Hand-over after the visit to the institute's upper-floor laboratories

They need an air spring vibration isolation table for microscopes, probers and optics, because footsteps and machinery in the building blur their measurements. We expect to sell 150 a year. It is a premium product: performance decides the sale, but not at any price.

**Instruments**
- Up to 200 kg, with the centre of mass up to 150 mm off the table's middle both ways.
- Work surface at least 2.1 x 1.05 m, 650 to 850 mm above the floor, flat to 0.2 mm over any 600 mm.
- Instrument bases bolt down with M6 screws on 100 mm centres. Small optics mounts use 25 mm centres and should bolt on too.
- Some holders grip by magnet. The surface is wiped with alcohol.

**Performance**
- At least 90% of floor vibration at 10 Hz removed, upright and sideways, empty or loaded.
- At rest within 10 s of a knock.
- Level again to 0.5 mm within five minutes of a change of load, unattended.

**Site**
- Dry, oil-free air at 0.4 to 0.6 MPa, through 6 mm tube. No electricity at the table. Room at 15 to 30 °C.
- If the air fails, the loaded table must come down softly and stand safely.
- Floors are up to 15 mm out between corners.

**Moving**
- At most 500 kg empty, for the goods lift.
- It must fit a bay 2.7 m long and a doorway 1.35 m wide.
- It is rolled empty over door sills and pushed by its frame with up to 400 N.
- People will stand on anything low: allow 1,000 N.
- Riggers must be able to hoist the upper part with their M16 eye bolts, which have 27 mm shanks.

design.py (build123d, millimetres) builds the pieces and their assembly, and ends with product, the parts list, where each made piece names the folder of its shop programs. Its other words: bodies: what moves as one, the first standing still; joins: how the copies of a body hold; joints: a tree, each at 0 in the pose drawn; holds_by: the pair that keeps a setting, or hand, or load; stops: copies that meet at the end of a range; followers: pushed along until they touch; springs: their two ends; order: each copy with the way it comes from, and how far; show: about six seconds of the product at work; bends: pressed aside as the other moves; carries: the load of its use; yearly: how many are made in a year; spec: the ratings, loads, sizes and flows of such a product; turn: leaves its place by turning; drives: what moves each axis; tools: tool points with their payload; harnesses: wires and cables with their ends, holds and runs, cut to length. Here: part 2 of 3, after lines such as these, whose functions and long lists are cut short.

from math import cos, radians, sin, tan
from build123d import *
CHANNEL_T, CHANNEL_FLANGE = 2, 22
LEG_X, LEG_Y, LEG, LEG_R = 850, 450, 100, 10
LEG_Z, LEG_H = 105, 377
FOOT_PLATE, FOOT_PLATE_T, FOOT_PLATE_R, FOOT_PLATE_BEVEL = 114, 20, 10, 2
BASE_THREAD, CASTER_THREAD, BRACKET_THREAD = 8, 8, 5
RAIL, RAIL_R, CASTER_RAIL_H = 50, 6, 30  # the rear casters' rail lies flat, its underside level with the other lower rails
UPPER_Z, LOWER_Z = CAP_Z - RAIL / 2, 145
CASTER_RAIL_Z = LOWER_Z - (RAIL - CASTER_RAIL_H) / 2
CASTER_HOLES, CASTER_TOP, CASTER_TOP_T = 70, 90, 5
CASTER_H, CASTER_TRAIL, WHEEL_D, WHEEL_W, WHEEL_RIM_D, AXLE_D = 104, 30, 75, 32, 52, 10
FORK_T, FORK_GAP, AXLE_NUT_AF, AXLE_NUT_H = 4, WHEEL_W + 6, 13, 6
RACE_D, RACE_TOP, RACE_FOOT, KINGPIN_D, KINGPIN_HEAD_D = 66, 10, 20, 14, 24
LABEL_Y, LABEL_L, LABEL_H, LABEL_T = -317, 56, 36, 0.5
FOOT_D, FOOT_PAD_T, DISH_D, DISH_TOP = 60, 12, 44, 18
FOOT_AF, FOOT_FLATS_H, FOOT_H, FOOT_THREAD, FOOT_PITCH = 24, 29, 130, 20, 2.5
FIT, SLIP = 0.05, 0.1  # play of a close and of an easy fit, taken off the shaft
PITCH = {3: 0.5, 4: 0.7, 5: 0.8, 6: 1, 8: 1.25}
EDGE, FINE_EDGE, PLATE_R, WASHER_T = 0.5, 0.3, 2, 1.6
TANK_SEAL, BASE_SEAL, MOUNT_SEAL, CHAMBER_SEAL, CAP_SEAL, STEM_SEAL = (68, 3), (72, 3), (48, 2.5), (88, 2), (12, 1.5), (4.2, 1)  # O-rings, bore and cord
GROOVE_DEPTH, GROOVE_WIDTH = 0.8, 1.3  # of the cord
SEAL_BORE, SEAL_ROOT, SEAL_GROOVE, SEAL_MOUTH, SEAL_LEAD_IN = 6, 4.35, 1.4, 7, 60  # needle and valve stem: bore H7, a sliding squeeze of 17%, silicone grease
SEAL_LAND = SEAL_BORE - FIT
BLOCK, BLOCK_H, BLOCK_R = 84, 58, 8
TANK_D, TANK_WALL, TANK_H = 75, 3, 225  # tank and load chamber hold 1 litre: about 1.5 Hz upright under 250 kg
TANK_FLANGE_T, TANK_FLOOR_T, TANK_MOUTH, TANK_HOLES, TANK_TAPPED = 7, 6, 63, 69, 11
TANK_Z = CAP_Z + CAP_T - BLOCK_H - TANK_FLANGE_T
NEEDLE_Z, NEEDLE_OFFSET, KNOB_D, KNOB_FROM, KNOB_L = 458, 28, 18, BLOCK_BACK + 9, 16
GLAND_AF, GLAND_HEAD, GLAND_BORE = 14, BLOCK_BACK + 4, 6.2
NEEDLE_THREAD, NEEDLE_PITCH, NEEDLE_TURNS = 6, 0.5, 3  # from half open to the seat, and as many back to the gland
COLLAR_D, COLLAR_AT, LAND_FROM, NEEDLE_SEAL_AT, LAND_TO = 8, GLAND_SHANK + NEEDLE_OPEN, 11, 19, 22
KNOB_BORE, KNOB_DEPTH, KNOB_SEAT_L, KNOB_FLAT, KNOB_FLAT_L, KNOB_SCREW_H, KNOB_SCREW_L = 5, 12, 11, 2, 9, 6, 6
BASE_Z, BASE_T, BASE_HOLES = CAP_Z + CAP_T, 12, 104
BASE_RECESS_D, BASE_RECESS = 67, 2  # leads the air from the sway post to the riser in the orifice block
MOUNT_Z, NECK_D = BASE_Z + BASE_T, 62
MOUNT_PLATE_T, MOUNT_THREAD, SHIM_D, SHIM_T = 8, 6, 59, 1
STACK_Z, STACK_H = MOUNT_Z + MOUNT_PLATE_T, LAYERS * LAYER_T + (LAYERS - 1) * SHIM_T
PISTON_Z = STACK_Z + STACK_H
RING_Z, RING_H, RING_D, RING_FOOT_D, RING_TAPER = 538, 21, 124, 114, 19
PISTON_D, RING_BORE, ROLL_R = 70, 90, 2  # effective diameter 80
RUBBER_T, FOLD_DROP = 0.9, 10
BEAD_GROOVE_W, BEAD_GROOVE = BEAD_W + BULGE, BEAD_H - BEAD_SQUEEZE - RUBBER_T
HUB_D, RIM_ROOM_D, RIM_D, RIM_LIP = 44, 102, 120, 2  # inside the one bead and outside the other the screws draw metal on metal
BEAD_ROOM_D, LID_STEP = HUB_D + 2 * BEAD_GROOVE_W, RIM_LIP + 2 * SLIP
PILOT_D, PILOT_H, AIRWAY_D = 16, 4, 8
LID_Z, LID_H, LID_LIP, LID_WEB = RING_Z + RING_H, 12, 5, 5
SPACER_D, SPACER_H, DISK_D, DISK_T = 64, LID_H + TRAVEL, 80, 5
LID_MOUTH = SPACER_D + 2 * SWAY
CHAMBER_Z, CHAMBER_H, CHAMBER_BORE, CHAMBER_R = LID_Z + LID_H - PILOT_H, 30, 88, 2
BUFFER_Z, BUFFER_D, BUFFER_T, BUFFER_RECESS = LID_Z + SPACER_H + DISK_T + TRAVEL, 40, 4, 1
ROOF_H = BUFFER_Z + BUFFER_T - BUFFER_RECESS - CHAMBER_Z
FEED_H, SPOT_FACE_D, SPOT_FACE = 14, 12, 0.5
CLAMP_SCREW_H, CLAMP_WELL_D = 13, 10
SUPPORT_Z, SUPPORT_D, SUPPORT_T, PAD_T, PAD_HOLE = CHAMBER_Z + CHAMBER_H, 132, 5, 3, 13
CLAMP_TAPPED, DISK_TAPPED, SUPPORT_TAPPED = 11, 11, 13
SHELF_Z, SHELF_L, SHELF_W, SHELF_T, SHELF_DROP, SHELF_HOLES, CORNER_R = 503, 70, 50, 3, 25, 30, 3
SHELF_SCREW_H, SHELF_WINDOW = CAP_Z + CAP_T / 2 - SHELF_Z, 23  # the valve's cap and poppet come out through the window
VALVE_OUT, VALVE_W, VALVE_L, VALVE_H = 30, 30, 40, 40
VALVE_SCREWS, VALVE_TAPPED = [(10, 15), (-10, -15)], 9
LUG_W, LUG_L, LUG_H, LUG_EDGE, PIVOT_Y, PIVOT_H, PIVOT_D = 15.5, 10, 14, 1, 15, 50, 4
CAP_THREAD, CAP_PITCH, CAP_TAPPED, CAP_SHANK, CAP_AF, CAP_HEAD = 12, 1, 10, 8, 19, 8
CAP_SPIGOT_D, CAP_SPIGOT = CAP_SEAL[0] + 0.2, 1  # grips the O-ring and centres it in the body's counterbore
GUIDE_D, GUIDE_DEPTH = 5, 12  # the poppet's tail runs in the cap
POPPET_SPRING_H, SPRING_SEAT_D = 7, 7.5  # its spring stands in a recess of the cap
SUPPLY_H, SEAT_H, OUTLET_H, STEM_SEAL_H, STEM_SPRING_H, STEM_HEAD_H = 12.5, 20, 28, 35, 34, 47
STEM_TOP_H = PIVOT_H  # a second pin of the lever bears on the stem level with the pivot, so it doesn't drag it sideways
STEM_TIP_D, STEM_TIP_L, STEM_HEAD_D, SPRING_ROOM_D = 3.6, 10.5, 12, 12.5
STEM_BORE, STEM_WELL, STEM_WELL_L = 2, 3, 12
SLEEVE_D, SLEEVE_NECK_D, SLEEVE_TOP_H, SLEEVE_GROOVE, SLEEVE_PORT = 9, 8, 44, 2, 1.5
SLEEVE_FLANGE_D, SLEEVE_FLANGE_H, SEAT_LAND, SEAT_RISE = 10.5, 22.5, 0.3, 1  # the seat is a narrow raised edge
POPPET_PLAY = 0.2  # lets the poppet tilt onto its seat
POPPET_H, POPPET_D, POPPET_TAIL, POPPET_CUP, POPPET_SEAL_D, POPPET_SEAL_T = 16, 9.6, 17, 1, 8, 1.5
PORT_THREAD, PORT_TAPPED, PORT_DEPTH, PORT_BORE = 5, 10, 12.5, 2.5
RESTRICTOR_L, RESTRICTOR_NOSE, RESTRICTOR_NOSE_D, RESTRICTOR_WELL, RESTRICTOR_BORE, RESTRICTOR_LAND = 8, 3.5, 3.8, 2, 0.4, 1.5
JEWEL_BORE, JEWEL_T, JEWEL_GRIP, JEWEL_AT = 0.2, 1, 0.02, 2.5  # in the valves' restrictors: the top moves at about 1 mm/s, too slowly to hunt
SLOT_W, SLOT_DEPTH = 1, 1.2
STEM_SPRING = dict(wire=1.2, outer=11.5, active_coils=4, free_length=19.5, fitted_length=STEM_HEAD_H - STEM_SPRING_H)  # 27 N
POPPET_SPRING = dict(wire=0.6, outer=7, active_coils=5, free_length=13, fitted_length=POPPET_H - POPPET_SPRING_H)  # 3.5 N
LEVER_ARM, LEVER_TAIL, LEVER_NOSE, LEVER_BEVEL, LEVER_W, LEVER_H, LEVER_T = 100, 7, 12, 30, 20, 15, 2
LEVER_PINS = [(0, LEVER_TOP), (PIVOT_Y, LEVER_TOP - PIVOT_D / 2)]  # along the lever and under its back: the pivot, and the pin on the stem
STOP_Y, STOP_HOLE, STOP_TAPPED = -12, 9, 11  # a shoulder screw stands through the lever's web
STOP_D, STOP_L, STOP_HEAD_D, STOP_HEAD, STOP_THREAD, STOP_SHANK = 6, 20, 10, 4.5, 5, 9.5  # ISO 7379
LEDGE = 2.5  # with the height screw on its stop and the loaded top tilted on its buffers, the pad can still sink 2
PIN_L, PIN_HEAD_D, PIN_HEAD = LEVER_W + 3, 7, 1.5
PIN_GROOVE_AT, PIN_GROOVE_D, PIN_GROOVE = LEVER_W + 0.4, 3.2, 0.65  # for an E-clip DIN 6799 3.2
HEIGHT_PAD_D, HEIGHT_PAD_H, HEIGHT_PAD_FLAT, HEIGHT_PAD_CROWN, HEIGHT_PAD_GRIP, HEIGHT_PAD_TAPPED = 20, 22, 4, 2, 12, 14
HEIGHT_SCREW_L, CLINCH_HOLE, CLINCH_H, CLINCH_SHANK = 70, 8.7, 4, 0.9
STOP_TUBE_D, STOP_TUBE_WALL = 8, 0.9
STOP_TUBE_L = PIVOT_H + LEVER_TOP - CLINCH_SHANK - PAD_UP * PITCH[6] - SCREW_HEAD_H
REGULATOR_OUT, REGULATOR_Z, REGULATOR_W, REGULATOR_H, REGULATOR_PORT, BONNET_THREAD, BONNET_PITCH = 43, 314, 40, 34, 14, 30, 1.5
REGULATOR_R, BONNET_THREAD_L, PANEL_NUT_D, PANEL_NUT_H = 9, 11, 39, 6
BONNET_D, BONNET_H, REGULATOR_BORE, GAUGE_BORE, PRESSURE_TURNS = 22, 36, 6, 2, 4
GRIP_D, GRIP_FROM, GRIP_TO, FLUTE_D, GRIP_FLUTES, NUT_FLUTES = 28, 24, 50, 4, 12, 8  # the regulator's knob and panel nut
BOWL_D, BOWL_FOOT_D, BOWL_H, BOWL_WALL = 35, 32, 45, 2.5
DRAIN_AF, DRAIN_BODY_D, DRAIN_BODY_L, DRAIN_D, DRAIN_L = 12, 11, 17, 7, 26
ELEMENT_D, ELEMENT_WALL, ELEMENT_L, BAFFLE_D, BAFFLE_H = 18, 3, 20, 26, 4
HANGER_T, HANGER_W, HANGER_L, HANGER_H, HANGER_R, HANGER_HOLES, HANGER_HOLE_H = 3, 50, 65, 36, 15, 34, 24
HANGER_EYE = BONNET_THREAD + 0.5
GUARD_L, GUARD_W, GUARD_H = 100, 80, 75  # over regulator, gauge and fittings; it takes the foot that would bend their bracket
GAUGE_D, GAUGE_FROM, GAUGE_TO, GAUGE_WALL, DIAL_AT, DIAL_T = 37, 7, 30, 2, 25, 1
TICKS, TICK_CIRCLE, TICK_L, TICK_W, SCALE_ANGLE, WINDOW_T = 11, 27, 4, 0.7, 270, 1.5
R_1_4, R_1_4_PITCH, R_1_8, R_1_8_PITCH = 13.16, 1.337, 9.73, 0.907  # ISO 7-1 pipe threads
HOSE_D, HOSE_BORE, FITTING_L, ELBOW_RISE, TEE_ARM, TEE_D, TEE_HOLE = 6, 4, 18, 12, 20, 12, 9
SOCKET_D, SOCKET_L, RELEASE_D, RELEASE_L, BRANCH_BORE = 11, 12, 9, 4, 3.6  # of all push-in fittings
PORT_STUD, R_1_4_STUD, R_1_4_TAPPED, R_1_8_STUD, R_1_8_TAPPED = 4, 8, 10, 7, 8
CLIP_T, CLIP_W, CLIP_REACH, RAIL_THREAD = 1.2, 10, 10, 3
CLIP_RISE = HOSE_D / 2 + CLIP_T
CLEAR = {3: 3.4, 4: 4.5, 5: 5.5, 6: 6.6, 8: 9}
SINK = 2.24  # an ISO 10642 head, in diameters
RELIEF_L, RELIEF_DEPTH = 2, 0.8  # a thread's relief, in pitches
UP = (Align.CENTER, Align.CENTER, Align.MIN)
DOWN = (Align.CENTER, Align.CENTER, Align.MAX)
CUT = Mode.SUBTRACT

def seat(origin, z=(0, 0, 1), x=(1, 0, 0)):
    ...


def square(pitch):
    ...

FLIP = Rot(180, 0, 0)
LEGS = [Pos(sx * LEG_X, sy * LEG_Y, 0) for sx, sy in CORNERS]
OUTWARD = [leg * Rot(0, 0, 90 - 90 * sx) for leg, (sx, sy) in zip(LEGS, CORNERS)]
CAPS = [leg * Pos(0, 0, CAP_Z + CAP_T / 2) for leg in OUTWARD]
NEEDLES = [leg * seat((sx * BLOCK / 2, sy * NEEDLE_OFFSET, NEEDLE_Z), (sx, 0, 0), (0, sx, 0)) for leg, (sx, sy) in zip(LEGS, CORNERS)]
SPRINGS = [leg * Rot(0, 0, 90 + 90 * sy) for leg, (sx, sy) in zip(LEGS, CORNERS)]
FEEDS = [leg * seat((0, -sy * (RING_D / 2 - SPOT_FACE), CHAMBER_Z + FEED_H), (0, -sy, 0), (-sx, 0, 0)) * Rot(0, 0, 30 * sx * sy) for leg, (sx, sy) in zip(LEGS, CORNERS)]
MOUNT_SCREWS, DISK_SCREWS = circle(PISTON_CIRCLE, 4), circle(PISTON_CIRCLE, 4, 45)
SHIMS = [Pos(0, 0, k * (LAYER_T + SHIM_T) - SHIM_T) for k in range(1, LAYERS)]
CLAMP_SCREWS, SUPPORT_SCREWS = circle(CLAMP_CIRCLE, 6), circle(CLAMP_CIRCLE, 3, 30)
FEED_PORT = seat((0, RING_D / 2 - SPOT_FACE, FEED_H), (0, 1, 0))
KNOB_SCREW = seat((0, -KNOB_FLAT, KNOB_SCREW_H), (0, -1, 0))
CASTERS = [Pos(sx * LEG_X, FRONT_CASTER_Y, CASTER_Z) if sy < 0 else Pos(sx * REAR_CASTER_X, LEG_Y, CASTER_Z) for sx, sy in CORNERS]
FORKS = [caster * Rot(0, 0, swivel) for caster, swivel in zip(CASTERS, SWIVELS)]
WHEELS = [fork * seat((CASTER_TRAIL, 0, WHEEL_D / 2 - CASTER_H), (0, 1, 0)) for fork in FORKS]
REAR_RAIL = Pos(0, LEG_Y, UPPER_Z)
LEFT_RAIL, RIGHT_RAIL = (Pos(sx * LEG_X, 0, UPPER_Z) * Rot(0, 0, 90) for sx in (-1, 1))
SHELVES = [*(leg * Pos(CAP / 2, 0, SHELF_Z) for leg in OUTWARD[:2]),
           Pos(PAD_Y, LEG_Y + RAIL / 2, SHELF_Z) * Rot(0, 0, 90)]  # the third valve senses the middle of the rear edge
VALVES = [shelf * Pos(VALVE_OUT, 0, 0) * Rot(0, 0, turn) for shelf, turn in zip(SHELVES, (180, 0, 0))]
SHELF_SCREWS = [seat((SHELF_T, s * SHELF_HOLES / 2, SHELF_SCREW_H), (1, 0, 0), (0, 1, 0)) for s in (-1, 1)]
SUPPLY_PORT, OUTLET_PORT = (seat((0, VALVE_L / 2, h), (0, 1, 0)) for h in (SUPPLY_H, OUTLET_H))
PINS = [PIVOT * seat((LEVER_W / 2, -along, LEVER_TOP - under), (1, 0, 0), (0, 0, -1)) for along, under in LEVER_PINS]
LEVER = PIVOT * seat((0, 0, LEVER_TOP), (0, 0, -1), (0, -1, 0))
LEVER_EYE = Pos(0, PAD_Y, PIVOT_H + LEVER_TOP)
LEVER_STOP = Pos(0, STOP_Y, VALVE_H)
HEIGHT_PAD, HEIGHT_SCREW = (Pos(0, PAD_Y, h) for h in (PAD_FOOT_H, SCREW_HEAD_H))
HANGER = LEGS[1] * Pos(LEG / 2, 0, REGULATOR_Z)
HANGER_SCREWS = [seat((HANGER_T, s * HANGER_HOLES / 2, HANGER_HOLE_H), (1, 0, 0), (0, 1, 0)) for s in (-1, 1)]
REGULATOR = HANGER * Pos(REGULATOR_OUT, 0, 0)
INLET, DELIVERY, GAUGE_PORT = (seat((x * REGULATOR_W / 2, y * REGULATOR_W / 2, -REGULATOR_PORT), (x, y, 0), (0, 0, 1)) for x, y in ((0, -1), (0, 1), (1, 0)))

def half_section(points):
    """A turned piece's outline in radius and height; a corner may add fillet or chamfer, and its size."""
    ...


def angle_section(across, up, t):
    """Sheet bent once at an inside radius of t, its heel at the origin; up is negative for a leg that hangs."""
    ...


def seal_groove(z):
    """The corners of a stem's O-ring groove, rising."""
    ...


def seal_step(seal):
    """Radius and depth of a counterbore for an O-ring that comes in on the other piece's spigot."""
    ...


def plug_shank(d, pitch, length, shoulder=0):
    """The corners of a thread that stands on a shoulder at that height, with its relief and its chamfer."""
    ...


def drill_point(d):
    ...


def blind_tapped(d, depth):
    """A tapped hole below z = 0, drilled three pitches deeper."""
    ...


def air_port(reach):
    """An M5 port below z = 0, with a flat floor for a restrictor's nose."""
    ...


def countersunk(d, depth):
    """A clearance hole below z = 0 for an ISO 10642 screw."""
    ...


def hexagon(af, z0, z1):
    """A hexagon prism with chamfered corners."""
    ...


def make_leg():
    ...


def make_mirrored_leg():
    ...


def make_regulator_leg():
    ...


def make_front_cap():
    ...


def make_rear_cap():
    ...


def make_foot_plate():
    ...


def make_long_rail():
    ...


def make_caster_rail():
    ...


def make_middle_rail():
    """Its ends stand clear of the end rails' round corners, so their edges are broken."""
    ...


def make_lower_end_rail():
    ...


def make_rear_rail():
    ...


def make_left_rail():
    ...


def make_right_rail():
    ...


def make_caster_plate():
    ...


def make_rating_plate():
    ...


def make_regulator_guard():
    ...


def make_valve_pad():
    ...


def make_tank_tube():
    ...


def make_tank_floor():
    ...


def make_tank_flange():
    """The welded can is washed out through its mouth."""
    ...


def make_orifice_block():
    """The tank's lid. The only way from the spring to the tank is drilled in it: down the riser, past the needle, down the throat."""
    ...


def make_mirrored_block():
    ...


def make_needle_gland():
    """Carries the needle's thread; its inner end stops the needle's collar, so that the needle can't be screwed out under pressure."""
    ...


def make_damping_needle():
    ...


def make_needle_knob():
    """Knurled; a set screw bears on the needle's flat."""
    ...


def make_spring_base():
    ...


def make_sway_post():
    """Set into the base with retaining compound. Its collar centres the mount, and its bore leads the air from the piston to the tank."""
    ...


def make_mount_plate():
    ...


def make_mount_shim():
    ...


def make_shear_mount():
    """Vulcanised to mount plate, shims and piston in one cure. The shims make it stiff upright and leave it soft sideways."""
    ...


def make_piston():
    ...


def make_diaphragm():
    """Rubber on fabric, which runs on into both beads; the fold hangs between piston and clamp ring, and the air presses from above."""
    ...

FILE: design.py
def make_clamp_ring():
    """The diaphragm's rim lies in its recess, inside the screws; its lip centres the lid."""
    room, floor, top = RIM_ROOM_D / 2, RING_H - RUBBER_T, RING_H + RIM_LIP
    with BuildPart() as ring:
        revolve(half_section([(RING_BORE / 2, 0, fillet, 1), (RING_FOOT_D / 2, 0, fillet, 1), (RING_D / 2, RING_TAPER), (RING_D / 2, top, chamfer, FINE_EDGE),
                              (RIM_D / 2, top, chamfer, FINE_EDGE), (RIM_D / 2, RING_H), (room, RING_H), (room, floor), (RING_BORE / 2, floor, fillet, ROLL_R)]), Axis.Z)
        with Locations(*(Pos(0, 0, RING_H) * p for p in CLAMP_SCREWS)):
            add(blind_tapped(5, CLAMP_TAPPED), mode=CUT)
    return ring.part


def bead_groove():
    outer, inner = RIM_ROOM_D / 2, RIM_ROOM_D / 2 - BEAD_GROOVE_W
    return half_section([(inner, 0), (outer, 0), (outer, BEAD_GROOVE), (inner, BEAD_GROOVE)])


def make_chamber_lid():
    """Its two spigots centre ring and chamber. Its lip meets the stop disk at the top of the travel, and the spacer at the end of the sway."""
    bore, mouth, r, rim, spigot = CHAMBER_BORE / 2, LID_MOUTH / 2, RING_D / 2, (RIM_D - SLIP) / 2, (CHAMBER_BORE - SLIP) / 2
    face, lip = LID_H - PILOT_H, LID_H - LID_LIP
    with BuildPart() as lid:
        revolve(half_section([(bore, 0, fillet, 1), (rim, 0, chamfer, FINE_EDGE), (rim, LID_STEP), (r, LID_STEP, chamfer, FINE_EDGE), (r, face, chamfer, FINE_EDGE), (spigot, face),
                              (spigot, LID_H, chamfer, EDGE), (mouth, LID_H, chamfer, EDGE), (mouth, lip, fillet, 1), (bore, lip, chamfer, LID_WEB)]), Axis.Z)
        revolve(bead_groove(), Axis.Z, mode=CUT)
        with Locations(*CLAMP_SCREWS):
            Hole(CLEAR[5] / 2)
    return lid.part


def make_spacer():
    bore, room, r = PILOT_D / 2, BEAD_ROOM_D / 2, SPACER_D / 2
    with BuildPart() as spacer:
        revolve(half_section([(bore, BEAD_GROOVE, chamfer, EDGE), (room, BEAD_GROOVE), (room, 0, fillet, FINE_EDGE), (r, 0, fillet, 1),
                              (r, SPACER_H, chamfer, EDGE), (bore, SPACER_H, chamfer, EDGE)]), Axis.Z)
        with Locations(*DISK_SCREWS):
            Hole(CLEAR[5] / 2)
    return spacer.part


def make_stop_disk():
    with BuildPart() as disk:
        with BuildSketch():
            Circle(DISK_D / 2)
            SlotOverall(BUFFER_D + 2 * AIRWAY_D, AIRWAY_D, mode=CUT)  # longer than the buffer, so the tank fills while the top rests
        extrude(amount=DISK_T)
        with Locations(*(Pos(0, 0, DISK_T) * p for p in DISK_SCREWS)):
            add(countersunk(5, DISK_T), mode=CUT)
    return disk.part


def make_load_chamber():
    bore, r, seat_r, (step_r, step) = CHAMBER_BORE / 2, RING_D / 2, BUFFER_D / 2 + EDGE, seal_step(CHAMBER_SEAL)
    with BuildPart() as chamber:
        revolve(half_section([(step_r, 0, chamfer, FINE_EDGE), (r, 0, chamfer, FINE_EDGE), (r, CHAMBER_H, chamfer, EDGE), (0, CHAMBER_H), (0, ROOF_H + BUFFER_RECESS),
                              (seat_r, ROOF_H + BUFFER_RECESS), (seat_r, ROOF_H), (bore, ROOF_H, fillet, CHAMBER_R), (bore, step, chamfer, FINE_EDGE), (step_r, step)]), Axis.Z)
        with Locations(*(Pos(0, 0, CHAMBER_H) * p for p in CLAMP_SCREWS)):
            CounterBoreHole(CLEAR[5] / 2, CLAMP_WELL_D / 2, CHAMBER_H - CLAMP_SCREW_H)
        with Locations(*(Pos(0, 0, CHAMBER_H) * p for p in SUPPORT_SCREWS)):
            add(blind_tapped(5, SUPPORT_TAPPED), mode=CUT)
        with Locations(FEED_PORT):  # M5 port with a gasket face
            Cylinder(SPOT_FACE_D / 2, SPOT_FACE, align=UP, mode=CUT)
            add(air_port(r - bore), mode=CUT)
    return chamber.part


def make_landing_buffer():
    """Under the chamber's roof; without air the top comes down on the stop disks by these."""
    with BuildPart() as buffer:
        Cylinder(BUFFER_D / 2, BUFFER_T, align=UP)
    return buffer.part


def make_support_plate():
    with BuildPart() as plate:
        Cylinder(SUPPORT_D / 2, SUPPORT_T, align=UP)
        with Locations(*(Pos(0, 0, SUPPORT_T) * p for p in SUPPORT_SCREWS)):
            add(countersunk(5, SUPPORT_T), mode=CUT)
    return plate.part


def make_support_pad():
    with BuildPart() as pad:
        Cylinder(SUPPORT_D / 2, PAD_T, align=UP)
        with Locations(*SUPPORT_SCREWS):
            Hole(PAD_HOLE / 2)
    return pad.part


# ---------------------------------------------------------------- levelling valve
def make_valve_bracket():
    with BuildPart() as bracket:
        extrude(angle_section(SHELF_L, -SHELF_DROP, SHELF_T), amount=SHELF_W / 2, both=True)
        fillet(bracket.edges().filter_by(Axis.Z).group_by(Axis.X)[-1] + bracket.edges().filter_by(Axis.X).group_by(Axis.Z)[0], CORNER_R)
        with Locations((VALVE_OUT, 0)):
            Hole(SHELF_WINDOW / 2)
            with Locations(*VALVE_SCREWS):
                Hole(CLEAR[4] / 2)
        with Locations(*SHELF_SCREWS):
            Cylinder(CLEAR[BRACKET_THREAD] / 2, SHELF_T, align=DOWN, mode=CUT)
    return bracket.part


def make_valve_body():
    """Supply air stands under the seat, the air spring's line above it."""
    with BuildPart() as body:
        Box(VALVE_W, VALVE_L, VALVE_H - LEDGE, align=UP)
        Box(LUG_W, VALVE_L, VALVE_H, align=UP)
        with Locations((0, PIVOT_Y, VALVE_H)):
            Box(LUG_W, LUG_L, LUG_H, align=UP)
        chamfer(body.edges().filter_by(Axis.Y).group_by(Axis.Z)[-1], LUG_EDGE)
        with Locations(PINS[0]):
            Hole(PIVOT_D / 2)
        with Locations((0, 0, VALVE_H)):
            CounterBoreHole(SLEEVE_D / 2, SPRING_ROOM_D / 2, VALVE_H - STEM_SPRING_H)
        Cylinder((CAP_THREAD - CAP_PITCH) / 2, SLEEVE_FLANGE_H, align=UP, mode=CUT)
        Cylinder(CAP_THREAD / 2, CAP_TAPPED, align=UP, mode=CUT)
        Cylinder(*seal_step(CAP_SEAL), align=UP, mode=CUT)
        chamfer(body.edges().filter_by(GeomType.CIRCLE).group_by(Axis.Z)[0], FINE_EDGE)
        with Locations(SUPPLY_PORT, OUTLET_PORT):  # M5 ports with a gasket face
            add(air_port(VALVE_L / 2), mode=CUT)
        with Locations(*(Pos(x, y) * FLIP for x, y in VALVE_SCREWS)):
            add(blind_tapped(4, VALVE_TAPPED), mode=CUT)
        with Locations(LEVER_STOP):
            add(blind_tapped(STOP_THREAD, STOP_TAPPED), mode=CUT)
    return body.part


def make_valve_sleeve():
    """The poppet's seat and the stem's guide in one. Retaining compound seals it in the body; its groove meets the outlet however it is turned."""
    bore, neck, r, rim = SEAL_BORE / 2, SLEEVE_NECK_D / 2, (SLEEVE_D - FIT) / 2, SLEEVE_FLANGE_D / 2
    flange, outlet, shoulder, top = (height - SEAT_H for height in (SLEEVE_FLANGE_H, OUTLET_H, STEM_SPRING_H, SLEEVE_TOP_H))
    low, high = outlet - SLEEVE_GROOVE / 2, outlet + SLEEVE_GROOVE / 2
    with BuildPart() as sleeve:
        revolve(half_section([(0, 0), (bore + SEAT_LAND, 0), (bore + SEAT_LAND + SEAT_RISE, SEAT_RISE), (rim, SEAT_RISE), (rim, flange), (r, flange),
                              (r, low), (neck, low), (neck, high), (r, high), (r, shoulder - 1), (neck, shoulder), (neck, top), (0, top)]), Axis.Z)
        with Locations((0, 0, top)):
            CounterSinkHole(bore, SEAL_MOUTH / 2, counter_sink_angle=SEAL_LEAD_IN)
        with Locations(seat((0, 0, outlet), (0, 1, 0))):
            Hole(SLEEVE_PORT / 2)
    return sleeve.part


def make_valve_cap():
    floor = CAP_SHANK - GUIDE_DEPTH
    with BuildPart() as cap:
        add(hexagon(CAP_AF, -CAP_HEAD, 0))
        Cylinder(CAP_SPIGOT_D / 2, CAP_SPIGOT, align=UP)
        revolve(half_section([(0, CAP_SPIGOT), *plug_shank(CAP_THREAD, CAP_PITCH, CAP_SHANK, CAP_SPIGOT), (0, CAP_SHANK)]), Axis.Z)
        with Locations((0, 0, CAP_SHANK)):
            Hole(SPRING_SEAT_D / 2, CAP_SHANK - POPPET_SPRING_H)
        revolve(half_section([(0, floor - drill_point(GUIDE_D)), (GUIDE_D / 2, floor), (GUIDE_D / 2, CAP_SHANK), (0, CAP_SHANK)]), Axis.Z, mode=CUT)
    return cap.part


def make_poppet():
    floor, r, cup, tail = SEAT_H - POPPET_H - POPPET_SEAL_T, POPPET_D / 2, POPPET_SEAL_D / 2, (GUIDE_D - POPPET_PLAY) / 2
    with BuildPart() as poppet:
        revolve(half_section([(0, -POPPET_TAIL), (tail, -POPPET_TAIL, chamfer, EDGE), (tail, 0), (r, 0, chamfer, FINE_EDGE), (r, floor + POPPET_CUP),
                              (cup, floor + POPPET_CUP), (cup, floor), (0, floor)]), Axis.Z)
    return poppet.part


def make_poppet_seal():
    with BuildPart() as seal:
        Cylinder((POPPET_SEAL_D - SLIP) / 2, POPPET_SEAL_T, align=UP)
    return seal.part


def make_valve_stem():
    """Its tip seals on the poppet; once it lifts off, air leaves through the bore, on both sides of the lever's pin."""
    tip, bore, land, r, head, top = STEM_TIP_D / 2, STEM_BORE / 2, SEAL_LAND / 2, STEM_HEAD_D / 2, STEM_HEAD_H - SEAT_H, STEM_TOP_H - SEAT_H
    with BuildPart() as stem:
        revolve(half_section([(bore, 0), (tip, 0, fillet, FINE_EDGE), (tip, STEM_TIP_L - 2), (land, STEM_TIP_L), *seal_groove(STEM_SEAL_H - SEAT_H), (land, head),
                              (r, head, chamfer, FINE_EDGE), (r, top, chamfer, FINE_EDGE), (STEM_WELL / 2, top), (STEM_WELL / 2, top - STEM_WELL_L),
                              (bore, top - STEM_WELL_L - drill_point(STEM_WELL - STEM_BORE))]), Axis.Z)
    return stem.part


def coil_spring(wire, outer, fitted_length, **coiling):
    with BuildPart() as spring:
        Cylinder(outer / 2, fitted_length, align=UP)
        Hole(outer / 2 - wire)
    return spring.part


def make_stem_spring():
    return coil_spring(**STEM_SPRING)


def make_poppet_spring():
    return coil_spring(**POPPET_SPRING)


def make_restrictor():
    """Its nose is screwed tight against the floor of a port. In a valve's outlet it carries the jewel.
    In each rear chamber its own bore keeps the air from swinging through the shared hose, past the damping needles."""
    r, nose, well, bore, land = PORT_THREAD / 2, RESTRICTOR_NOSE_D / 2, RESTRICTOR_WELL / 2, RESTRICTOR_BORE / 2, RESTRICTOR_LAND
    with BuildPart() as jet:
        revolve(half_section([(bore, 0), (nose, 0), (nose, RESTRICTOR_NOSE), (r, RESTRICTOR_NOSE + r - nose), (r, RESTRICTOR_L, chamfer, EDGE), (well, RESTRICTOR_L),
                              (well, land + drill_point(RESTRICTOR_WELL - RESTRICTOR_BORE)), (bore, land)]), Axis.Z)
        with Locations((0, 0, RESTRICTOR_L)):
            Box(PORT_THREAD, SLOT_W, SLOT_DEPTH, align=DOWN, mode=CUT)
    return jet.part


def make_orifice_jewel():
    with BuildPart() as jewel:
        Cylinder((RESTRICTOR_WELL + JEWEL_GRIP) / 2, JEWEL_T, align=UP)
        Hole(JEWEL_BORE / 2)
    return jewel.part


def make_lever():
    """A stock channel lying on its back, the pivot over the origin."""
    length = LEVER_TAIL + LEVER_ARM + LEVER_NOSE
    with BuildPart() as lever:
        with BuildSketch(Plane.YZ.offset(-LEVER_TAIL)):
            Rectangle(LEVER_W, LEVER_H, align=UP[1:])
            with Locations((0, LEVER_T)):
                Rectangle(LEVER_W - 2 * LEVER_T, LEVER_H, align=UP[1:], mode=CUT)
        extrude(amount=length)
        split(bisect_by=Plane(Pos(LEVER_ARM + LEVER_NOSE, 0, 0) * Rot(0, 90 - LEVER_BEVEL, 0)), keep=Keep.BOTTOM)
        with Locations(*(seat((along, 0, under), (0, 1, 0)) for along, under in LEVER_PINS)):
            Hole(PIVOT_D / 2)
        with Locations((PIVOT_Y - STOP_Y, 0)):
            Hole(STOP_HOLE / 2)
        with Locations((LEVER_ARM, 0)):
            Hole(CLINCH_HOLE / 2)
    return lever.part


def make_pivot_pin():
    r, root, head, groove = (PIVOT_D - FIT) / 2, PIN_GROOVE_D / 2, PIN_HEAD_D / 2, -PIN_GROOVE_AT
    with BuildPart() as pin:
        revolve(half_section([(0, -PIN_L), (r, -PIN_L, chamfer, EDGE), (r, groove - PIN_GROOVE), (root, groove - PIN_GROOVE), (root, groove), (r, groove), (r, 0),
                              (head, 0), (head, PIN_HEAD, chamfer, FINE_EDGE), (0, PIN_HEAD)]), Axis.Z)
    return pin.part


def make_height_pad():
    r, flat, rim = HEIGHT_PAD_D / 2, (HEIGHT_PAD_FLAT / 2, HEIGHT_PAD_H), (HEIGHT_PAD_D / 2, HEIGHT_PAD_H - HEIGHT_PAD_CROWN)
    with BuildPart() as pad:
        with BuildSketch(Plane.XZ):
            with BuildLine():
                Polyline(flat, (0, HEIGHT_PAD_H), (0, 0), (r, 0), rim)
                TangentArc(flat, rim, tangent=(1, 0))
            make_face()
        revolve(axis=Axis.Z)
        chamfer(pad.edges().filter_by(GeomType.CIRCLE).group_by(Axis.Z)[0], 1)
        with Locations(FLIP):
            add(blind_tapped(6, HEIGHT_PAD_TAPPED), mode=CUT)
    return pad.part


def make_stop_tube():
    """Stands on the height screw's head and ends its rise, so that the top always lands on its buffers and never on a lever."""
    with BuildPart() as tube:
        Cylinder(STOP_TUBE_D / 2, STOP_TUBE_L, align=UP)
        Hole(STOP_TUBE_D / 2 - STOP_TUBE_WALL)
    return tube.part


def make_regulator_bracket():
    with BuildPart() as bracket:
        extrude(angle_section(HANGER_L, HANGER_H, HANGER_T), amount=HANGER_W / 2, both=True)
        fillet(bracket.edges().filter_by(Axis.Z).group_by(Axis.X)[-1], HANGER_R)
        fillet(bracket.edges().filter_by(Axis.X).group_by(Axis.Z)[-1], CORNER_R)
        with Locations((REGULATOR_OUT, 0)):
            Hole(HANGER_EYE / 2)
        with Locations(*HANGER_SCREWS):
            Cylinder(CLEAR[BRACKET_THREAD] / 2, HANGER_T, align=DOWN, mode=CUT)
    return bracket.part


# ---------------------------------------------------------------- bought units
def make_levelling_foot():
    r = FOOT_THREAD / 2
    with BuildPart() as stud:
        revolve(half_section([(0, FOOT_PAD_T), (r, FOOT_PAD_T), (r, FOOT_H, chamfer, 1.5), (0, FOOT_H)]), Axis.Z)
        add(hexagon(FOOT_AF, DISH_TOP, FOOT_FLATS_H))
    return stud.part


def make_foot_dish():
    bore, r = FOOT_THREAD / 2, DISH_D / 2
    with BuildPart() as dish:
        revolve(half_section([(bore, FOOT_PAD_T), (r, FOOT_PAD_T), (r, FOOT_PAD_T + 2), (FOOT_D / 4, DISH_TOP), (bore, DISH_TOP)]), Axis.Z)
    return dish.part


def make_foot_pad():
    r = FOOT_D / 2
    with BuildPart() as pad:
        revolve(half_section([(0, 0), (r, 0, fillet, 1.5), (r, FOOT_PAD_T, fillet, 5), (0, FOOT_PAD_T)]), Axis.Z)
    return pad.part


def make_caster_top():
    pin, head, race, end = KINGPIN_D / 2, KINGPIN_HEAD_D / 2, RACE_D / 2 - 2, -RACE_FOOT - FORK_T
    with BuildPart() as top:
        with BuildSketch():
            RectangleRounded(CASTER_TOP, CASTER_TOP, 8)
            with Locations(*square(CASTER_HOLES)):
                Circle(CLEAR[CASTER_THREAD] / 2, mode=CUT)
        extrude(amount=-CASTER_TOP_T)
        revolve(half_section([(0, 0), (0, end), (head, end), (head, -RACE_FOOT), (pin, -RACE_FOOT), (pin, -RACE_TOP), (race, -RACE_TOP), (race, 0)]), Axis.Z)
    return top.part


def make_caster_fork():
    axle, cheek, bore, race = WHEEL_D / 2 - CASTER_H, FORK_GAP / 2 + FORK_T, KINGPIN_D / 2 + FIT, RACE_D / 2
    with BuildPart() as fork:
        extrude(half_section([(-21, -19), (-17, -48, fillet, 25), (CASTER_TRAIL - 8, axle - 15, fillet, 13), (CASTER_TRAIL + 21, axle - 13, fillet, 13), (21, -19)]),
                amount=cheek, both=True)
        Box(CASTER_TOP, FORK_GAP, CASTER_H, align=DOWN, mode=CUT)
        revolve(half_section([(bore, -RACE_FOOT), (race, -RACE_FOOT), (race, -RACE_TOP, fillet, 2), (bore, -RACE_TOP)]), Axis.Z)
        with Locations(seat((CASTER_TRAIL, 0, axle), (0, 1, 0)), seat((CASTER_TRAIL, 0, axle), (0, -1, 0))):
            Cylinder(AXLE_D / 2, cheek, align=UP)
            add(hexagon(AXLE_NUT_AF, cheek, cheek + AXLE_NUT_H))
    return fork.part


def make_caster_wheel():
    r, half, bore, hub = WHEEL_RIM_D / 2, WHEEL_W / 2, AXLE_D / 2 + FIT, FORK_GAP / 2 - 2 * SLIP
    with BuildPart() as wheel:
        revolve(half_section([(bore, 0), (r, 0), (r, half), (r - 2, half), (r - 4, 6), (12, 6), (10, hub), (bore, hub)]), Axis.Z)
        mirror(about=Plane.XY)
    return wheel.part


def make_caster_tyre():
    rim, r, half = WHEEL_RIM_D / 2, WHEEL_D / 2, WHEEL_W / 2
    with BuildPart() as tyre:
        revolve(half_section([(rim, -half), (r, -half, fillet, 6), (r, half, fillet, 6), (rim, half)]), Axis.Z)
    return tyre.part


def make_regulator():
    with BuildPart() as body:
        with BuildSketch():
            RectangleRounded(REGULATOR_W, REGULATOR_W, REGULATOR_R)
        extrude(amount=-REGULATOR_H)
        Cylinder(BONNET_THREAD / 2, BONNET_THREAD_L, align=UP)
        Cylinder(BONNET_D / 2, BONNET_H, align=UP)
        with Locations(INLET, DELIVERY):
            Cylinder(R_1_4 / 2, R_1_4_TAPPED, align=DOWN, mode=CUT)
            Cylinder(REGULATOR_BORE / 2, REGULATOR_W / 2, align=DOWN, mode=CUT)
        with Locations(GAUGE_PORT):
            Cylinder(R_1_8 / 2, R_1_8_TAPPED, align=DOWN, mode=CUT)
            Cylinder(GAUGE_BORE / 2, REGULATOR_W / 2, align=DOWN, mode=CUT)
    return body.part


def make_regulator_knob():
    bore, r, roof = BONNET_D / 2 + FIT, GRIP_D / 2, BONNET_H + 1
    with BuildPart() as knob:
        revolve(half_section([(bore, BONNET_THREAD_L), (r, BONNET_THREAD_L), (r, GRIP_FROM), (r - 1, GRIP_TO, fillet, 3), (0, GRIP_TO), (0, roof), (bore, roof)]), Axis.Z)
        with Locations((0, 0, GRIP_FROM + 2)), PolarLocations(r + EDGE, GRIP_FLUTES):
            Cylinder(FLUTE_D / 2, GRIP_TO - GRIP_FROM, align=UP, mode=CUT)
    return knob.part


def make_filter_bowl():
    hole, foot, r, floor = DRAIN_D / 2, BOWL_FOOT_D / 2, BOWL_D / 2, BOWL_WALL - BOWL_H
    with BuildPart() as bowl:
        revolve(half_section([(hole, -BOWL_H), (foot, -BOWL_H, fillet, 8), (r, 0), (r - BOWL_WALL, 0), (foot - BOWL_WALL, floor, fillet, 6), (hole, floor)]), Axis.Z)
    return bowl.part


def make_filter_element():
    """A sintered sleeve over the baffle that keeps the water down."""
    bore, r, baffle, end = ELEMENT_D / 2 - ELEMENT_WALL, ELEMENT_D / 2, BAFFLE_D / 2, -ELEMENT_L - BAFFLE_H
    with BuildPart() as element:
        revolve(half_section([(bore, 0), (r, 0), (r, -ELEMENT_L), (baffle, end + 1), (baffle, end), (0, end), (0, -ELEMENT_L), (bore, -ELEMENT_L)]), Axis.Z)
    return element.part


def make_drain_cock():
    spout, r = DRAIN_D / 2, DRAIN_BODY_D / 2
    with BuildPart() as cock:
        add(hexagon(DRAIN_AF, -DRAIN_AF / 2, 0))
        revolve(half_section([(0, -DRAIN_L), (spout, -DRAIN_L, chamfer, 1), (spout, -DRAIN_BODY_L), (r, -DRAIN_BODY_L, fillet, 1), (r, 0), (spout, 0),
                              (spout, BOWL_WALL), (r, BOWL_WALL), (r, 2 * BOWL_WALL), (0, 2 * BOWL_WALL)]), Axis.Z)
    return cock.part


def make_panel_nut():
    with BuildPart() as nut:
        Cylinder(PANEL_NUT_D / 2, PANEL_NUT_H, align=UP)
        Hole(BONNET_THREAD / 2)
        with PolarLocations(PANEL_NUT_D / 2 + FLUTE_D / 4, NUT_FLUTES):
            Hole(FLUTE_D / 2)
    return nut.part


def make_gauge():
    r = GAUGE_D / 2
    with BuildPart() as gauge:
        revolve(half_section([(0, -R_1_8_STUD), (R_1_8 / 2, -R_1_8_STUD), (R_1_8 / 2, GAUGE_FROM), (r, GAUGE_FROM, fillet, 2), (r, GAUGE_TO),
                              (r - GAUGE_WALL, GAUGE_TO), (r - GAUGE_WALL, DIAL_AT), (0, DIAL_AT)]), Axis.Z)
        add(hexagon(12, 1, GAUGE_FROM + 1))
    return gauge.part


def make_gauge_dial():
    with BuildPart() as dial:
        Cylinder(GAUGE_D / 2 - GAUGE_WALL, DIAL_T, align=UP)
        with BuildSketch(Plane.XY.offset(DIAL_T)):
            with PolarLocations(TICK_CIRCLE / 2, TICKS, -SCALE_ANGLE / 2, SCALE_ANGLE, endpoint=True):
                Rectangle(TICK_L, TICK_W)
        extrude(amount=-0.3, mode=CUT)
    return dial.part


def make_gauge_pointer():
    with BuildPart() as pointer:
        with BuildSketch():
            Polygon((-5, -1.2), (13, -0.3), (13, 0.3), (-5, 1.2), align=None)
            Circle(2.2)
        extrude(amount=DIAL_T)
    return pointer.part


def make_gauge_window():
    with BuildPart() as window:
        Cylinder(GAUGE_D / 2 - GAUGE_WALL, WINDOW_T, align=DOWN)
    return window.part


def make_straight_fitting(thread, stud, af):
    """Push-in fitting for tube of 6."""
    with BuildPart() as fitting:
        Cylinder(thread / 2, stud, align=DOWN)
        add(hexagon(af, 0, FITTING_L - RELEASE_L))
        Cylinder(RELEASE_D / 2, FITTING_L, align=UP)
        Hole(min(thread / 4, HOSE_BORE / 2))
        with Locations((0, 0, FITTING_L)):
            Cylinder(HOSE_D / 2, SOCKET_L, align=DOWN, mode=CUT)
    return fitting.part


def make_elbow_fitting(thread, stud, af):
    """Swivelling push-in elbow for tube of 6, its mouth toward +x."""
    with BuildPart() as fitting:
        Cylinder(thread / 2, stud, align=DOWN)
        add(hexagon(af, 0, 5))
        Cylinder(3.8, ELBOW_RISE, align=UP)
        with Locations(seat((FITTING_L, 0, ELBOW_RISE), (1, 0, 0), (0, 1, 0))):
            Cylinder(SOCKET_D / 2, FITTING_L + 5, align=DOWN)
            Cylinder(HOSE_D / 2, SOCKET_L, align=DOWN, mode=CUT)
            Cylinder(HOSE_BORE / 2, FITTING_L + 2, align=DOWN, mode=CUT)
        with Locations((0, 0, ELBOW_RISE)):
            Cylinder(min(thread / 4, BRANCH_BORE / 2), ELBOW_RISE + stud, align=DOWN, mode=CUT)
    return fitting.part


def make_tee():
    arms = [Rot(0, 0, turn) * seat((TEE_ARM, 0, TEE_D / 2), (1, 0, 0), (0, 1, 0)) for turn in (0, 90, 180)]
    with BuildPart() as tee:
        with BuildSketch():
            with Locations((0, 3.5)):
                RectangleRounded(2 * TEE_HOLE + 8, TEE_HOLE + 10, 4)
            with Locations((-TEE_HOLE, TEE_HOLE), (TEE_HOLE, TEE_HOLE)):
                Circle(CLEAR[RAIL_THREAD] / 2, mode=CUT)
        extrude(amount=TEE_D)
        with Locations(*arms):
            Cylinder(SOCKET_D / 2, TEE_ARM / 2, align=DOWN)
            Cylinder(HOSE_D / 2, SOCKET_L, align=DOWN, mode=CUT)
        with Locations(arms[0]):
            Hole(HOSE_BORE / 2)
        with Locations(arms[1]):
            Cylinder(BRANCH_BORE / 2, TEE_ARM, align=DOWN, mode=CUT)
    return tee.part


def make_hose_clip():
    with BuildPart() as clip:
        with BuildSketch(Plane.YZ):
            Rectangle(CLIP_REACH + CLIP_W / 2, 2 * CLIP_T, align=(Align.MIN, Align.MIN))
            with Locations((0, CLIP_RISE)):
                Circle(CLIP_RISE)
                Circle(HOSE_D / 2, mode=CUT)
        extrude(amount=CLIP_W / 2, both=True)
        with Locations((0, CLIP_REACH)):
            Hole(CLEAR[RAIL_THREAD] / 2)
    return clip.part


# ---------------------------------------------------------------- standard parts
def socket_screw(d, length, head, key):
    """head: its outline from the shank outward and up."""
    top = head[-1][1]
    with BuildPart() as screw:
        revolve(half_section([(0, -length), (0.4 * d, -length), (d / 2, 0.1 * d - length), *head, (0, top)]), Axis.Z)
        with BuildSketch(Plane.XY.offset(top)):
            RegularPolygon(key / 2, 6, major_radius=False)
        extrude(amount=-0.45 * d, mode=CUT)
    return screw.part


def make_cap_screw(d, length):
    r, key = {4: (3.5, 3), 5: (4.25, 4), 8: (6.5, 6)}[d]
    return socket_screw(d, length, [(d / 2, 0), (r, 0), (r, 0.9 * d), (0.9 * r, d)], key)


def make_countersunk_screw(d, length):
    return socket_screw(d, length, [(d / 2, -0.62 * d), (SINK * d / 2, 0)], d - 2)


def make_set_screw(d, length):
    return socket_screw(d, length, [(d / 2, 0)], d / 2)


def make_stop_screw():
    """Ends the lever's rise, which keeps the stem in when the top is lifted off."""
    r, head, top = STOP_D / 2, STOP_HEAD_D / 2, STOP_L + STOP_HEAD
    thread_r, root, relief = STOP_THREAD / 2, STOP_THREAD / 2 - RELIEF_DEPTH * PITCH[STOP_THREAD], -RELIEF_L * PITCH[STOP_THREAD]
    return socket_screw(STOP_THREAD, STOP_SHANK, [(thread_r, relief), (root, relief), (root, 0), (r, 0), (r, STOP_L), (head, STOP_L), (head, top - EDGE), (head - EDGE, top)], r)


def make_pan_screw(d, length):
    r, high = d - 0.2, 0.8 * d
    with BuildPart() as screw:
        revolve(half_section([(0, -length), (0.4 * d, -length), (d / 2, 0.1 * d - length), (d / 2, 0), (r, 0), (r, high, fillet, high / 2), (0, high)]), Axis.Z)
        with Locations(Pos(0, 0, high), Pos(0, 0, high) * Rot(0, 0, 90)):
            Box(0.8 * d, 0.2 * d, high / 2, align=DOWN, mode=CUT)
    return screw.part


def make_hex_bolt(d, length):
    af, high = {6: (10, 4), 8: (13, 5.3)}[d]
    with BuildPart() as bolt:
        add(hexagon(af, 0, high))
        revolve(half_section([(0, -length), (0.4 * d, -length), (d / 2, 0.1 * d - length), (d / 2, 0), (0, 0)]), Axis.Z)
    return bolt.part


def make_thin_nut(d):
    with BuildPart() as nut:
        add(hexagon({6: 10, 20: 30}[d], 0, d / 2))
        Hole(d / 2)
    return nut.part


def make_clinch_nut():
    with BuildPart() as nut:
        Cylinder(5.5, CLINCH_H, align=UP)
        Cylinder(CLINCH_HOLE / 2, CLINCH_SHANK, align=DOWN)
        Hole(3)
    return nut.part


def make_washer():
    with BuildPart() as washer:
        Cylinder(8, WASHER_T, align=UP)
        Hole(4.2)
    return washer.part


def make_e_clip():
    with BuildPart() as clip:
        with BuildSketch():
            Circle(3.5)
            Circle(1.6, mode=CUT)
            Rectangle(4, 2.7, align=(Align.MIN, Align.CENTER), mode=CUT)
        extrude(amount=0.6)
    return clip.part


def make_o_ring(bore, cord):
    with BuildPart() as ring:
        Torus((bore + cord) / 2, cord / 2)
    return ring.part


def copies(piece, places, *within):
    """The piece at each place; within: its place, or list of places, in each of those."""
    for step in within:
        places = [place * inner for place in places for inner in (step if isinstance(step, list) else [step])]
    return [place * piece for place in places]


def up(z):
    return Pos(0, 0, z)


if __name__ == "__main__":
    outside, inside = seat((0, 0, 0), (0, -1, 0)), seat((0, CHANNEL_T, 0), (0, 1, 0))
    assembly = Compound(children=[
        *copies(make_leg(), OUTWARD[::2], up(LEG_Z)),  # Leg
        OUTWARD[1] * up(LEG_Z) * make_regulator_leg(),  # Regulator leg-1
        OUTWARD[3] * up(LEG_Z) * make_mirrored_leg(),  # Mirrored leg-1
        *copies(make_front_cap(), CAPS[:2]),  # Front cap
        *copies(make_rear_cap(), CAPS[2:]),  # Rear cap

        *copies(make_foot_plate(), LEGS, up(LEG_Z - FOOT_PLATE_T)),  # Foot plate
        Pos(0, -LEG_Y, UPPER_Z) * make_long_rail(),  # Long rail-1
        Pos(0, LEG_Y, CASTER_RAIL_Z) * make_caster_rail(),  # Caster rail-1
        REAR_RAIL * make_rear_rail(),  # Rear rail-1
        LEFT_RAIL * make_left_rail(),  # Left rail-1
        RIGHT_RAIL * make_right_rail(),  # Right rail-1
        *copies(make_lower_end_rail(), [LEFT_RAIL, RIGHT_RAIL], up(LOWER_Z - UPPER_Z)),  # Lower end rail
        up(LOWER_Z) * make_middle_rail(),  # Middle rail-1
        *copies(make_caster_plate(), CASTERS),  # Caster plate
        SHELVES[2] * up(SHELF_SCREW_H) * make_valve_pad(),  # Valve pad-1
        HANGER * up(GUARD_H) * make_regulator_guard(),  # Regulator guard-1
        seat((RAIL / 2 - LEG_X, LABEL_Y, LOWER_Z), (1, 0, 0), (0, 1, 0)) * make_rating_plate(),  # Rating plate-1

        *copies(make_levelling_foot(), LEGS),  # Levelling foot
        *copies(make_foot_dish(), LEGS),  # Foot dish
        *copies(make_foot_pad(), LEGS),  # Foot pad
        *copies(make_thin_nut(FOOT_THREAD), LEGS, up(LEG_Z - FOOT_PLATE_T) * FLIP),  # Foot nut
        *copies(make_caster_top(), CASTERS),  # Caster top
        *copies(make_caster_fork(), FORKS),  # Caster fork
        *copies(make_caster_wheel(), WHEELS),  # Caster wheel
        *copies(make_caster_tyre(), WHEELS),  # Caster tyre
        *copies(make_washer(), CASTERS, square(CASTER_HOLES), up(-CASTER_TOP_T) * FLIP),  # Caster washer
        *copies(make_hex_bolt(CASTER_THREAD, 16), CASTERS, square(CASTER_HOLES), up(-CASTER_TOP_T - WASHER_T) * FLIP),  # Caster bolt

        *copies(make_tank_tube(), LEGS, up(TANK_Z)),  # Tank tube
        *copies(make_tank_floor(), LEGS, up(TANK_Z - TANK_H - TANK_FLOOR_T)),  # Tank floor
        *copies(make_tank_flange(), LEGS, up(TANK_Z)),  # Tank flange
        *copies(make_o_ring(*TANK_SEAL), LEGS, up(BASE_Z - BLOCK_H + GROOVE_DEPTH * TANK_SEAL[1] / 2)),  # Tank O-ring
        *copies(make_cap_screw(5, 16), LEGS, square(TANK_HOLES), up(TANK_Z) * FLIP),  # Tank screw
        *copies(make_orifice_block(), OUTWARD[::2], up(BASE_Z)),  # Orifice block
        *copies(make_mirrored_block(), OUTWARD[1::2], up(BASE_Z)),  # Mirrored block
        *copies(make_damping_needle(), NEEDLES),  # Damping needle
        *copies(make_needle_gland(), NEEDLES, FLIP),  # Needle gland
        *copies(make_thin_nut(NEEDLE_THREAD), NEEDLES, up(GLAND_HEAD)),  # Needle nut
        *copies(make_needle_knob(), NEEDLES, up(KNOB_FROM)),  # Needle knob
        *copies(make_set_screw(3, KNOB_SCREW_L), NEEDLES, up(KNOB_FROM) * KNOB_SCREW * up(KNOB_SCREW_L)),  # Knob screw
        *copies(make_o_ring(*STEM_SEAL), NEEDLES, up(-NEEDLE_SEAL_AT)),  # Needle O-ring

        *copies(make_spring_base(), SPRINGS, up(BASE_Z)),  # Spring base
        *copies(make_o_ring(*BASE_SEAL), SPRINGS, up(BASE_Z + GROOVE_DEPTH * BASE_SEAL[1] / 2)),  # Base O-ring
        *copies(make_countersunk_screw(5, 20), LEGS, square(TANK_HOLES), up(MOUNT_Z)),  # Block screw
        *copies(make_washer(), LEGS, square(BASE_HOLES), up(MOUNT_Z)),  # Base washer
        *copies(make_cap_screw(BASE_THREAD, 25), LEGS, square(BASE_HOLES), up(MOUNT_Z + WASHER_T)),  # Base screw
        *copies(make_sway_post(), SPRINGS, up(MOUNT_Z)),  # Sway post
        *copies(make_mount_plate(), SPRINGS, up(MOUNT_Z)),  # Mount plate
        *copies(make_o_ring(*MOUNT_SEAL), SPRINGS, up(MOUNT_Z + GROOVE_DEPTH * MOUNT_SEAL[1] / 2)),  # Mount O-ring
        *copies(make_countersunk_screw(MOUNT_THREAD, 16), SPRINGS, MOUNT_SCREWS, up(BASE_Z + BASE_RECESS) * FLIP),  # Mount screw
        *copies(make_shear_mount(), SPRINGS, up(STACK_Z)),  # Shear mount
        *copies(make_mount_shim(), SPRINGS, up(STACK_Z), SHIMS),  # Mount shim
        *copies(make_piston(), SPRINGS, up(PISTON_Z)),  # Piston
        *copies(make_diaphragm(), SPRINGS, up(LID_Z - RUBBER_T)),  # Diaphragm
        *copies(make_spacer(), SPRINGS, up(LID_Z)),  # Spacer
        *copies(make_stop_disk(), SPRINGS, up(LID_Z + SPACER_H)),  # Stop disk
        *copies(make_countersunk_screw(5, 30), SPRINGS, DISK_SCREWS, up(LID_Z + SPACER_H + DISK_T)),  # Disk screw
        *copies(make_clamp_ring(), SPRINGS, up(RING_Z)),  # Clamp ring
        *copies(make_chamber_lid(), SPRINGS, up(LID_Z)),  # Chamber lid
        *copies(make_load_chamber(), SPRINGS, up(CHAMBER_Z)),  # Load chamber
        *copies(make_landing_buffer(), SPRINGS, up(BUFFER_Z)),  # Landing buffer
        *copies(make_o_ring(*CHAMBER_SEAL), SPRINGS, up(CHAMBER_Z + GROOVE_DEPTH * CHAMBER_SEAL[1] / 2)),  # Chamber O-ring
        *copies(make_cap_screw(5, 30), SPRINGS, CLAMP_SCREWS, up(CHAMBER_Z + CLAMP_SCREW_H)),  # Clamp screw
        *copies(make_support_plate(), SPRINGS, up(SUPPORT_Z)),  # Support plate
        *copies(make_countersunk_screw(5, 16), SPRINGS, SUPPORT_SCREWS, up(SUPPORT_Z + SUPPORT_T)),  # Support screw
        *copies(make_support_pad(), SPRINGS, up(SUPPORT_Z + SUPPORT_T)),  # Support pad
        *copies(make_elbow_fitting(PORT_THREAD, PORT_STUD, 8), FEEDS),  # Feed elbow

        *copies(make_valve_bracket(), SHELVES),  # Valve bracket
        *copies(make_cap_screw(BRACKET_THREAD, 10), [*(shelf * p for shelf in SHELVES for p in SHELF_SCREWS), *(HANGER * p for p in HANGER_SCREWS)]),  # Bracket screw
        *copies(make_valve_body(), VALVES),  # Valve body
        *copies(make_cap_screw(4, 10), VALVES, [Pos(x, y, -SHELF_T) * FLIP for x, y in VALVE_SCREWS]),  # Valve screw
        *copies(make_valve_sleeve(), VALVES, up(SEAT_H)),  # Valve sleeve
        *copies(make_valve_cap(), VALVES),  # Valve cap
        *copies(make_o_ring(*CAP_SEAL), VALVES, up(GROOVE_DEPTH * CAP_SEAL[1] / 2)),  # Cap O-ring
        *copies(make_poppet_spring(), VALVES, up(POPPET_SPRING_H)),  # Poppet spring
        *copies(make_poppet(), VALVES, up(POPPET_H)),  # Poppet
        *copies(make_poppet_seal(), VALVES, up(SEAT_H - POPPET_SEAL_T)),  # Poppet seal
        *copies(make_valve_stem(), VALVES, up(SEAT_H)),  # Valve stem
        *copies(make_o_ring(*STEM_SEAL), VALVES, up(STEM_SEAL_H)),  # Stem O-ring
        *copies(make_stem_spring(), VALVES, up(STEM_SPRING_H)),  # Stem spring
        *copies(make_restrictor(), [*(valve * OUTLET_PORT for valve in VALVES), *FEEDS[2:]], up(-PORT_DEPTH)),  # Restrictor
        *copies(make_orifice_jewel(), VALVES, OUTLET_PORT * up(JEWEL_AT - PORT_DEPTH)),  # Orifice jewel
        *copies(make_straight_fitting(PORT_THREAD, PORT_STUD, 10), VALVES, [SUPPLY_PORT, OUTLET_PORT]),  # Valve fitting
        *copies(make_lever(), VALVES, LEVER),  # Lever
        *copies(make_pivot_pin(), VALVES, PINS),  # Pivot pin
        *copies(make_e_clip(), VALVES, PINS, up(-PIN_GROOVE_AT - PIN_GROOVE)),  # Pivot clip
        *copies(make_stop_screw(), VALVES, LEVER_STOP),  # Stop screw
        *copies(make_clinch_nut(), VALVES, LEVER_EYE),  # Clinch nut
        *copies(make_thin_nut(6), VALVES, LEVER_EYE * up(CLINCH_H)),  # Height nut
        *copies(make_hex_bolt(6, HEIGHT_SCREW_L), VALVES, HEIGHT_SCREW * FLIP),  # Height screw
        *copies(make_stop_tube(), VALVES, HEIGHT_SCREW),  # Stop tube
        *copies(make_thin_nut(6), VALVES, HEIGHT_PAD * FLIP),  # Pad nut
        *copies(make_height_pad(), VALVES, HEIGHT_PAD),  # Height pad

        HANGER * make_regulator_bracket(),  # Regulator bracket-1
        REGULATOR * make_regulator(),  # Regulator-1
        REGULATOR * make_regulator_knob(),  # Regulator knob-1
        REGULATOR * up(-REGULATOR_H) * make_filter_bowl(),  # Filter bowl-1
        REGULATOR * up(-REGULATOR_H) * make_filter_element(),  # Filter element-1
        REGULATOR * up(-REGULATOR_H - BOWL_H) * make_drain_cock(),  # Drain cock-1
        REGULATOR * up(HANGER_T) * make_panel_nut(),  # Panel nut-1
        REGULATOR * GAUGE_PORT * make_gauge(),  # Gauge-1
        REGULATOR * GAUGE_PORT * up(DIAL_AT) * make_gauge_dial(),  # Gauge dial-1
        REGULATOR * GAUGE_PORT * up(DIAL_AT + DIAL_T) * make_gauge_pointer(),  # Gauge pointer-1
        REGULATOR * GAUGE_PORT * up(GAUGE_TO) * make_gauge_window(),  # Gauge window-1
        REGULATOR * INLET * make_straight_fitting(R_1_4, R_1_4_STUD, 14),  # Inlet fitting-1
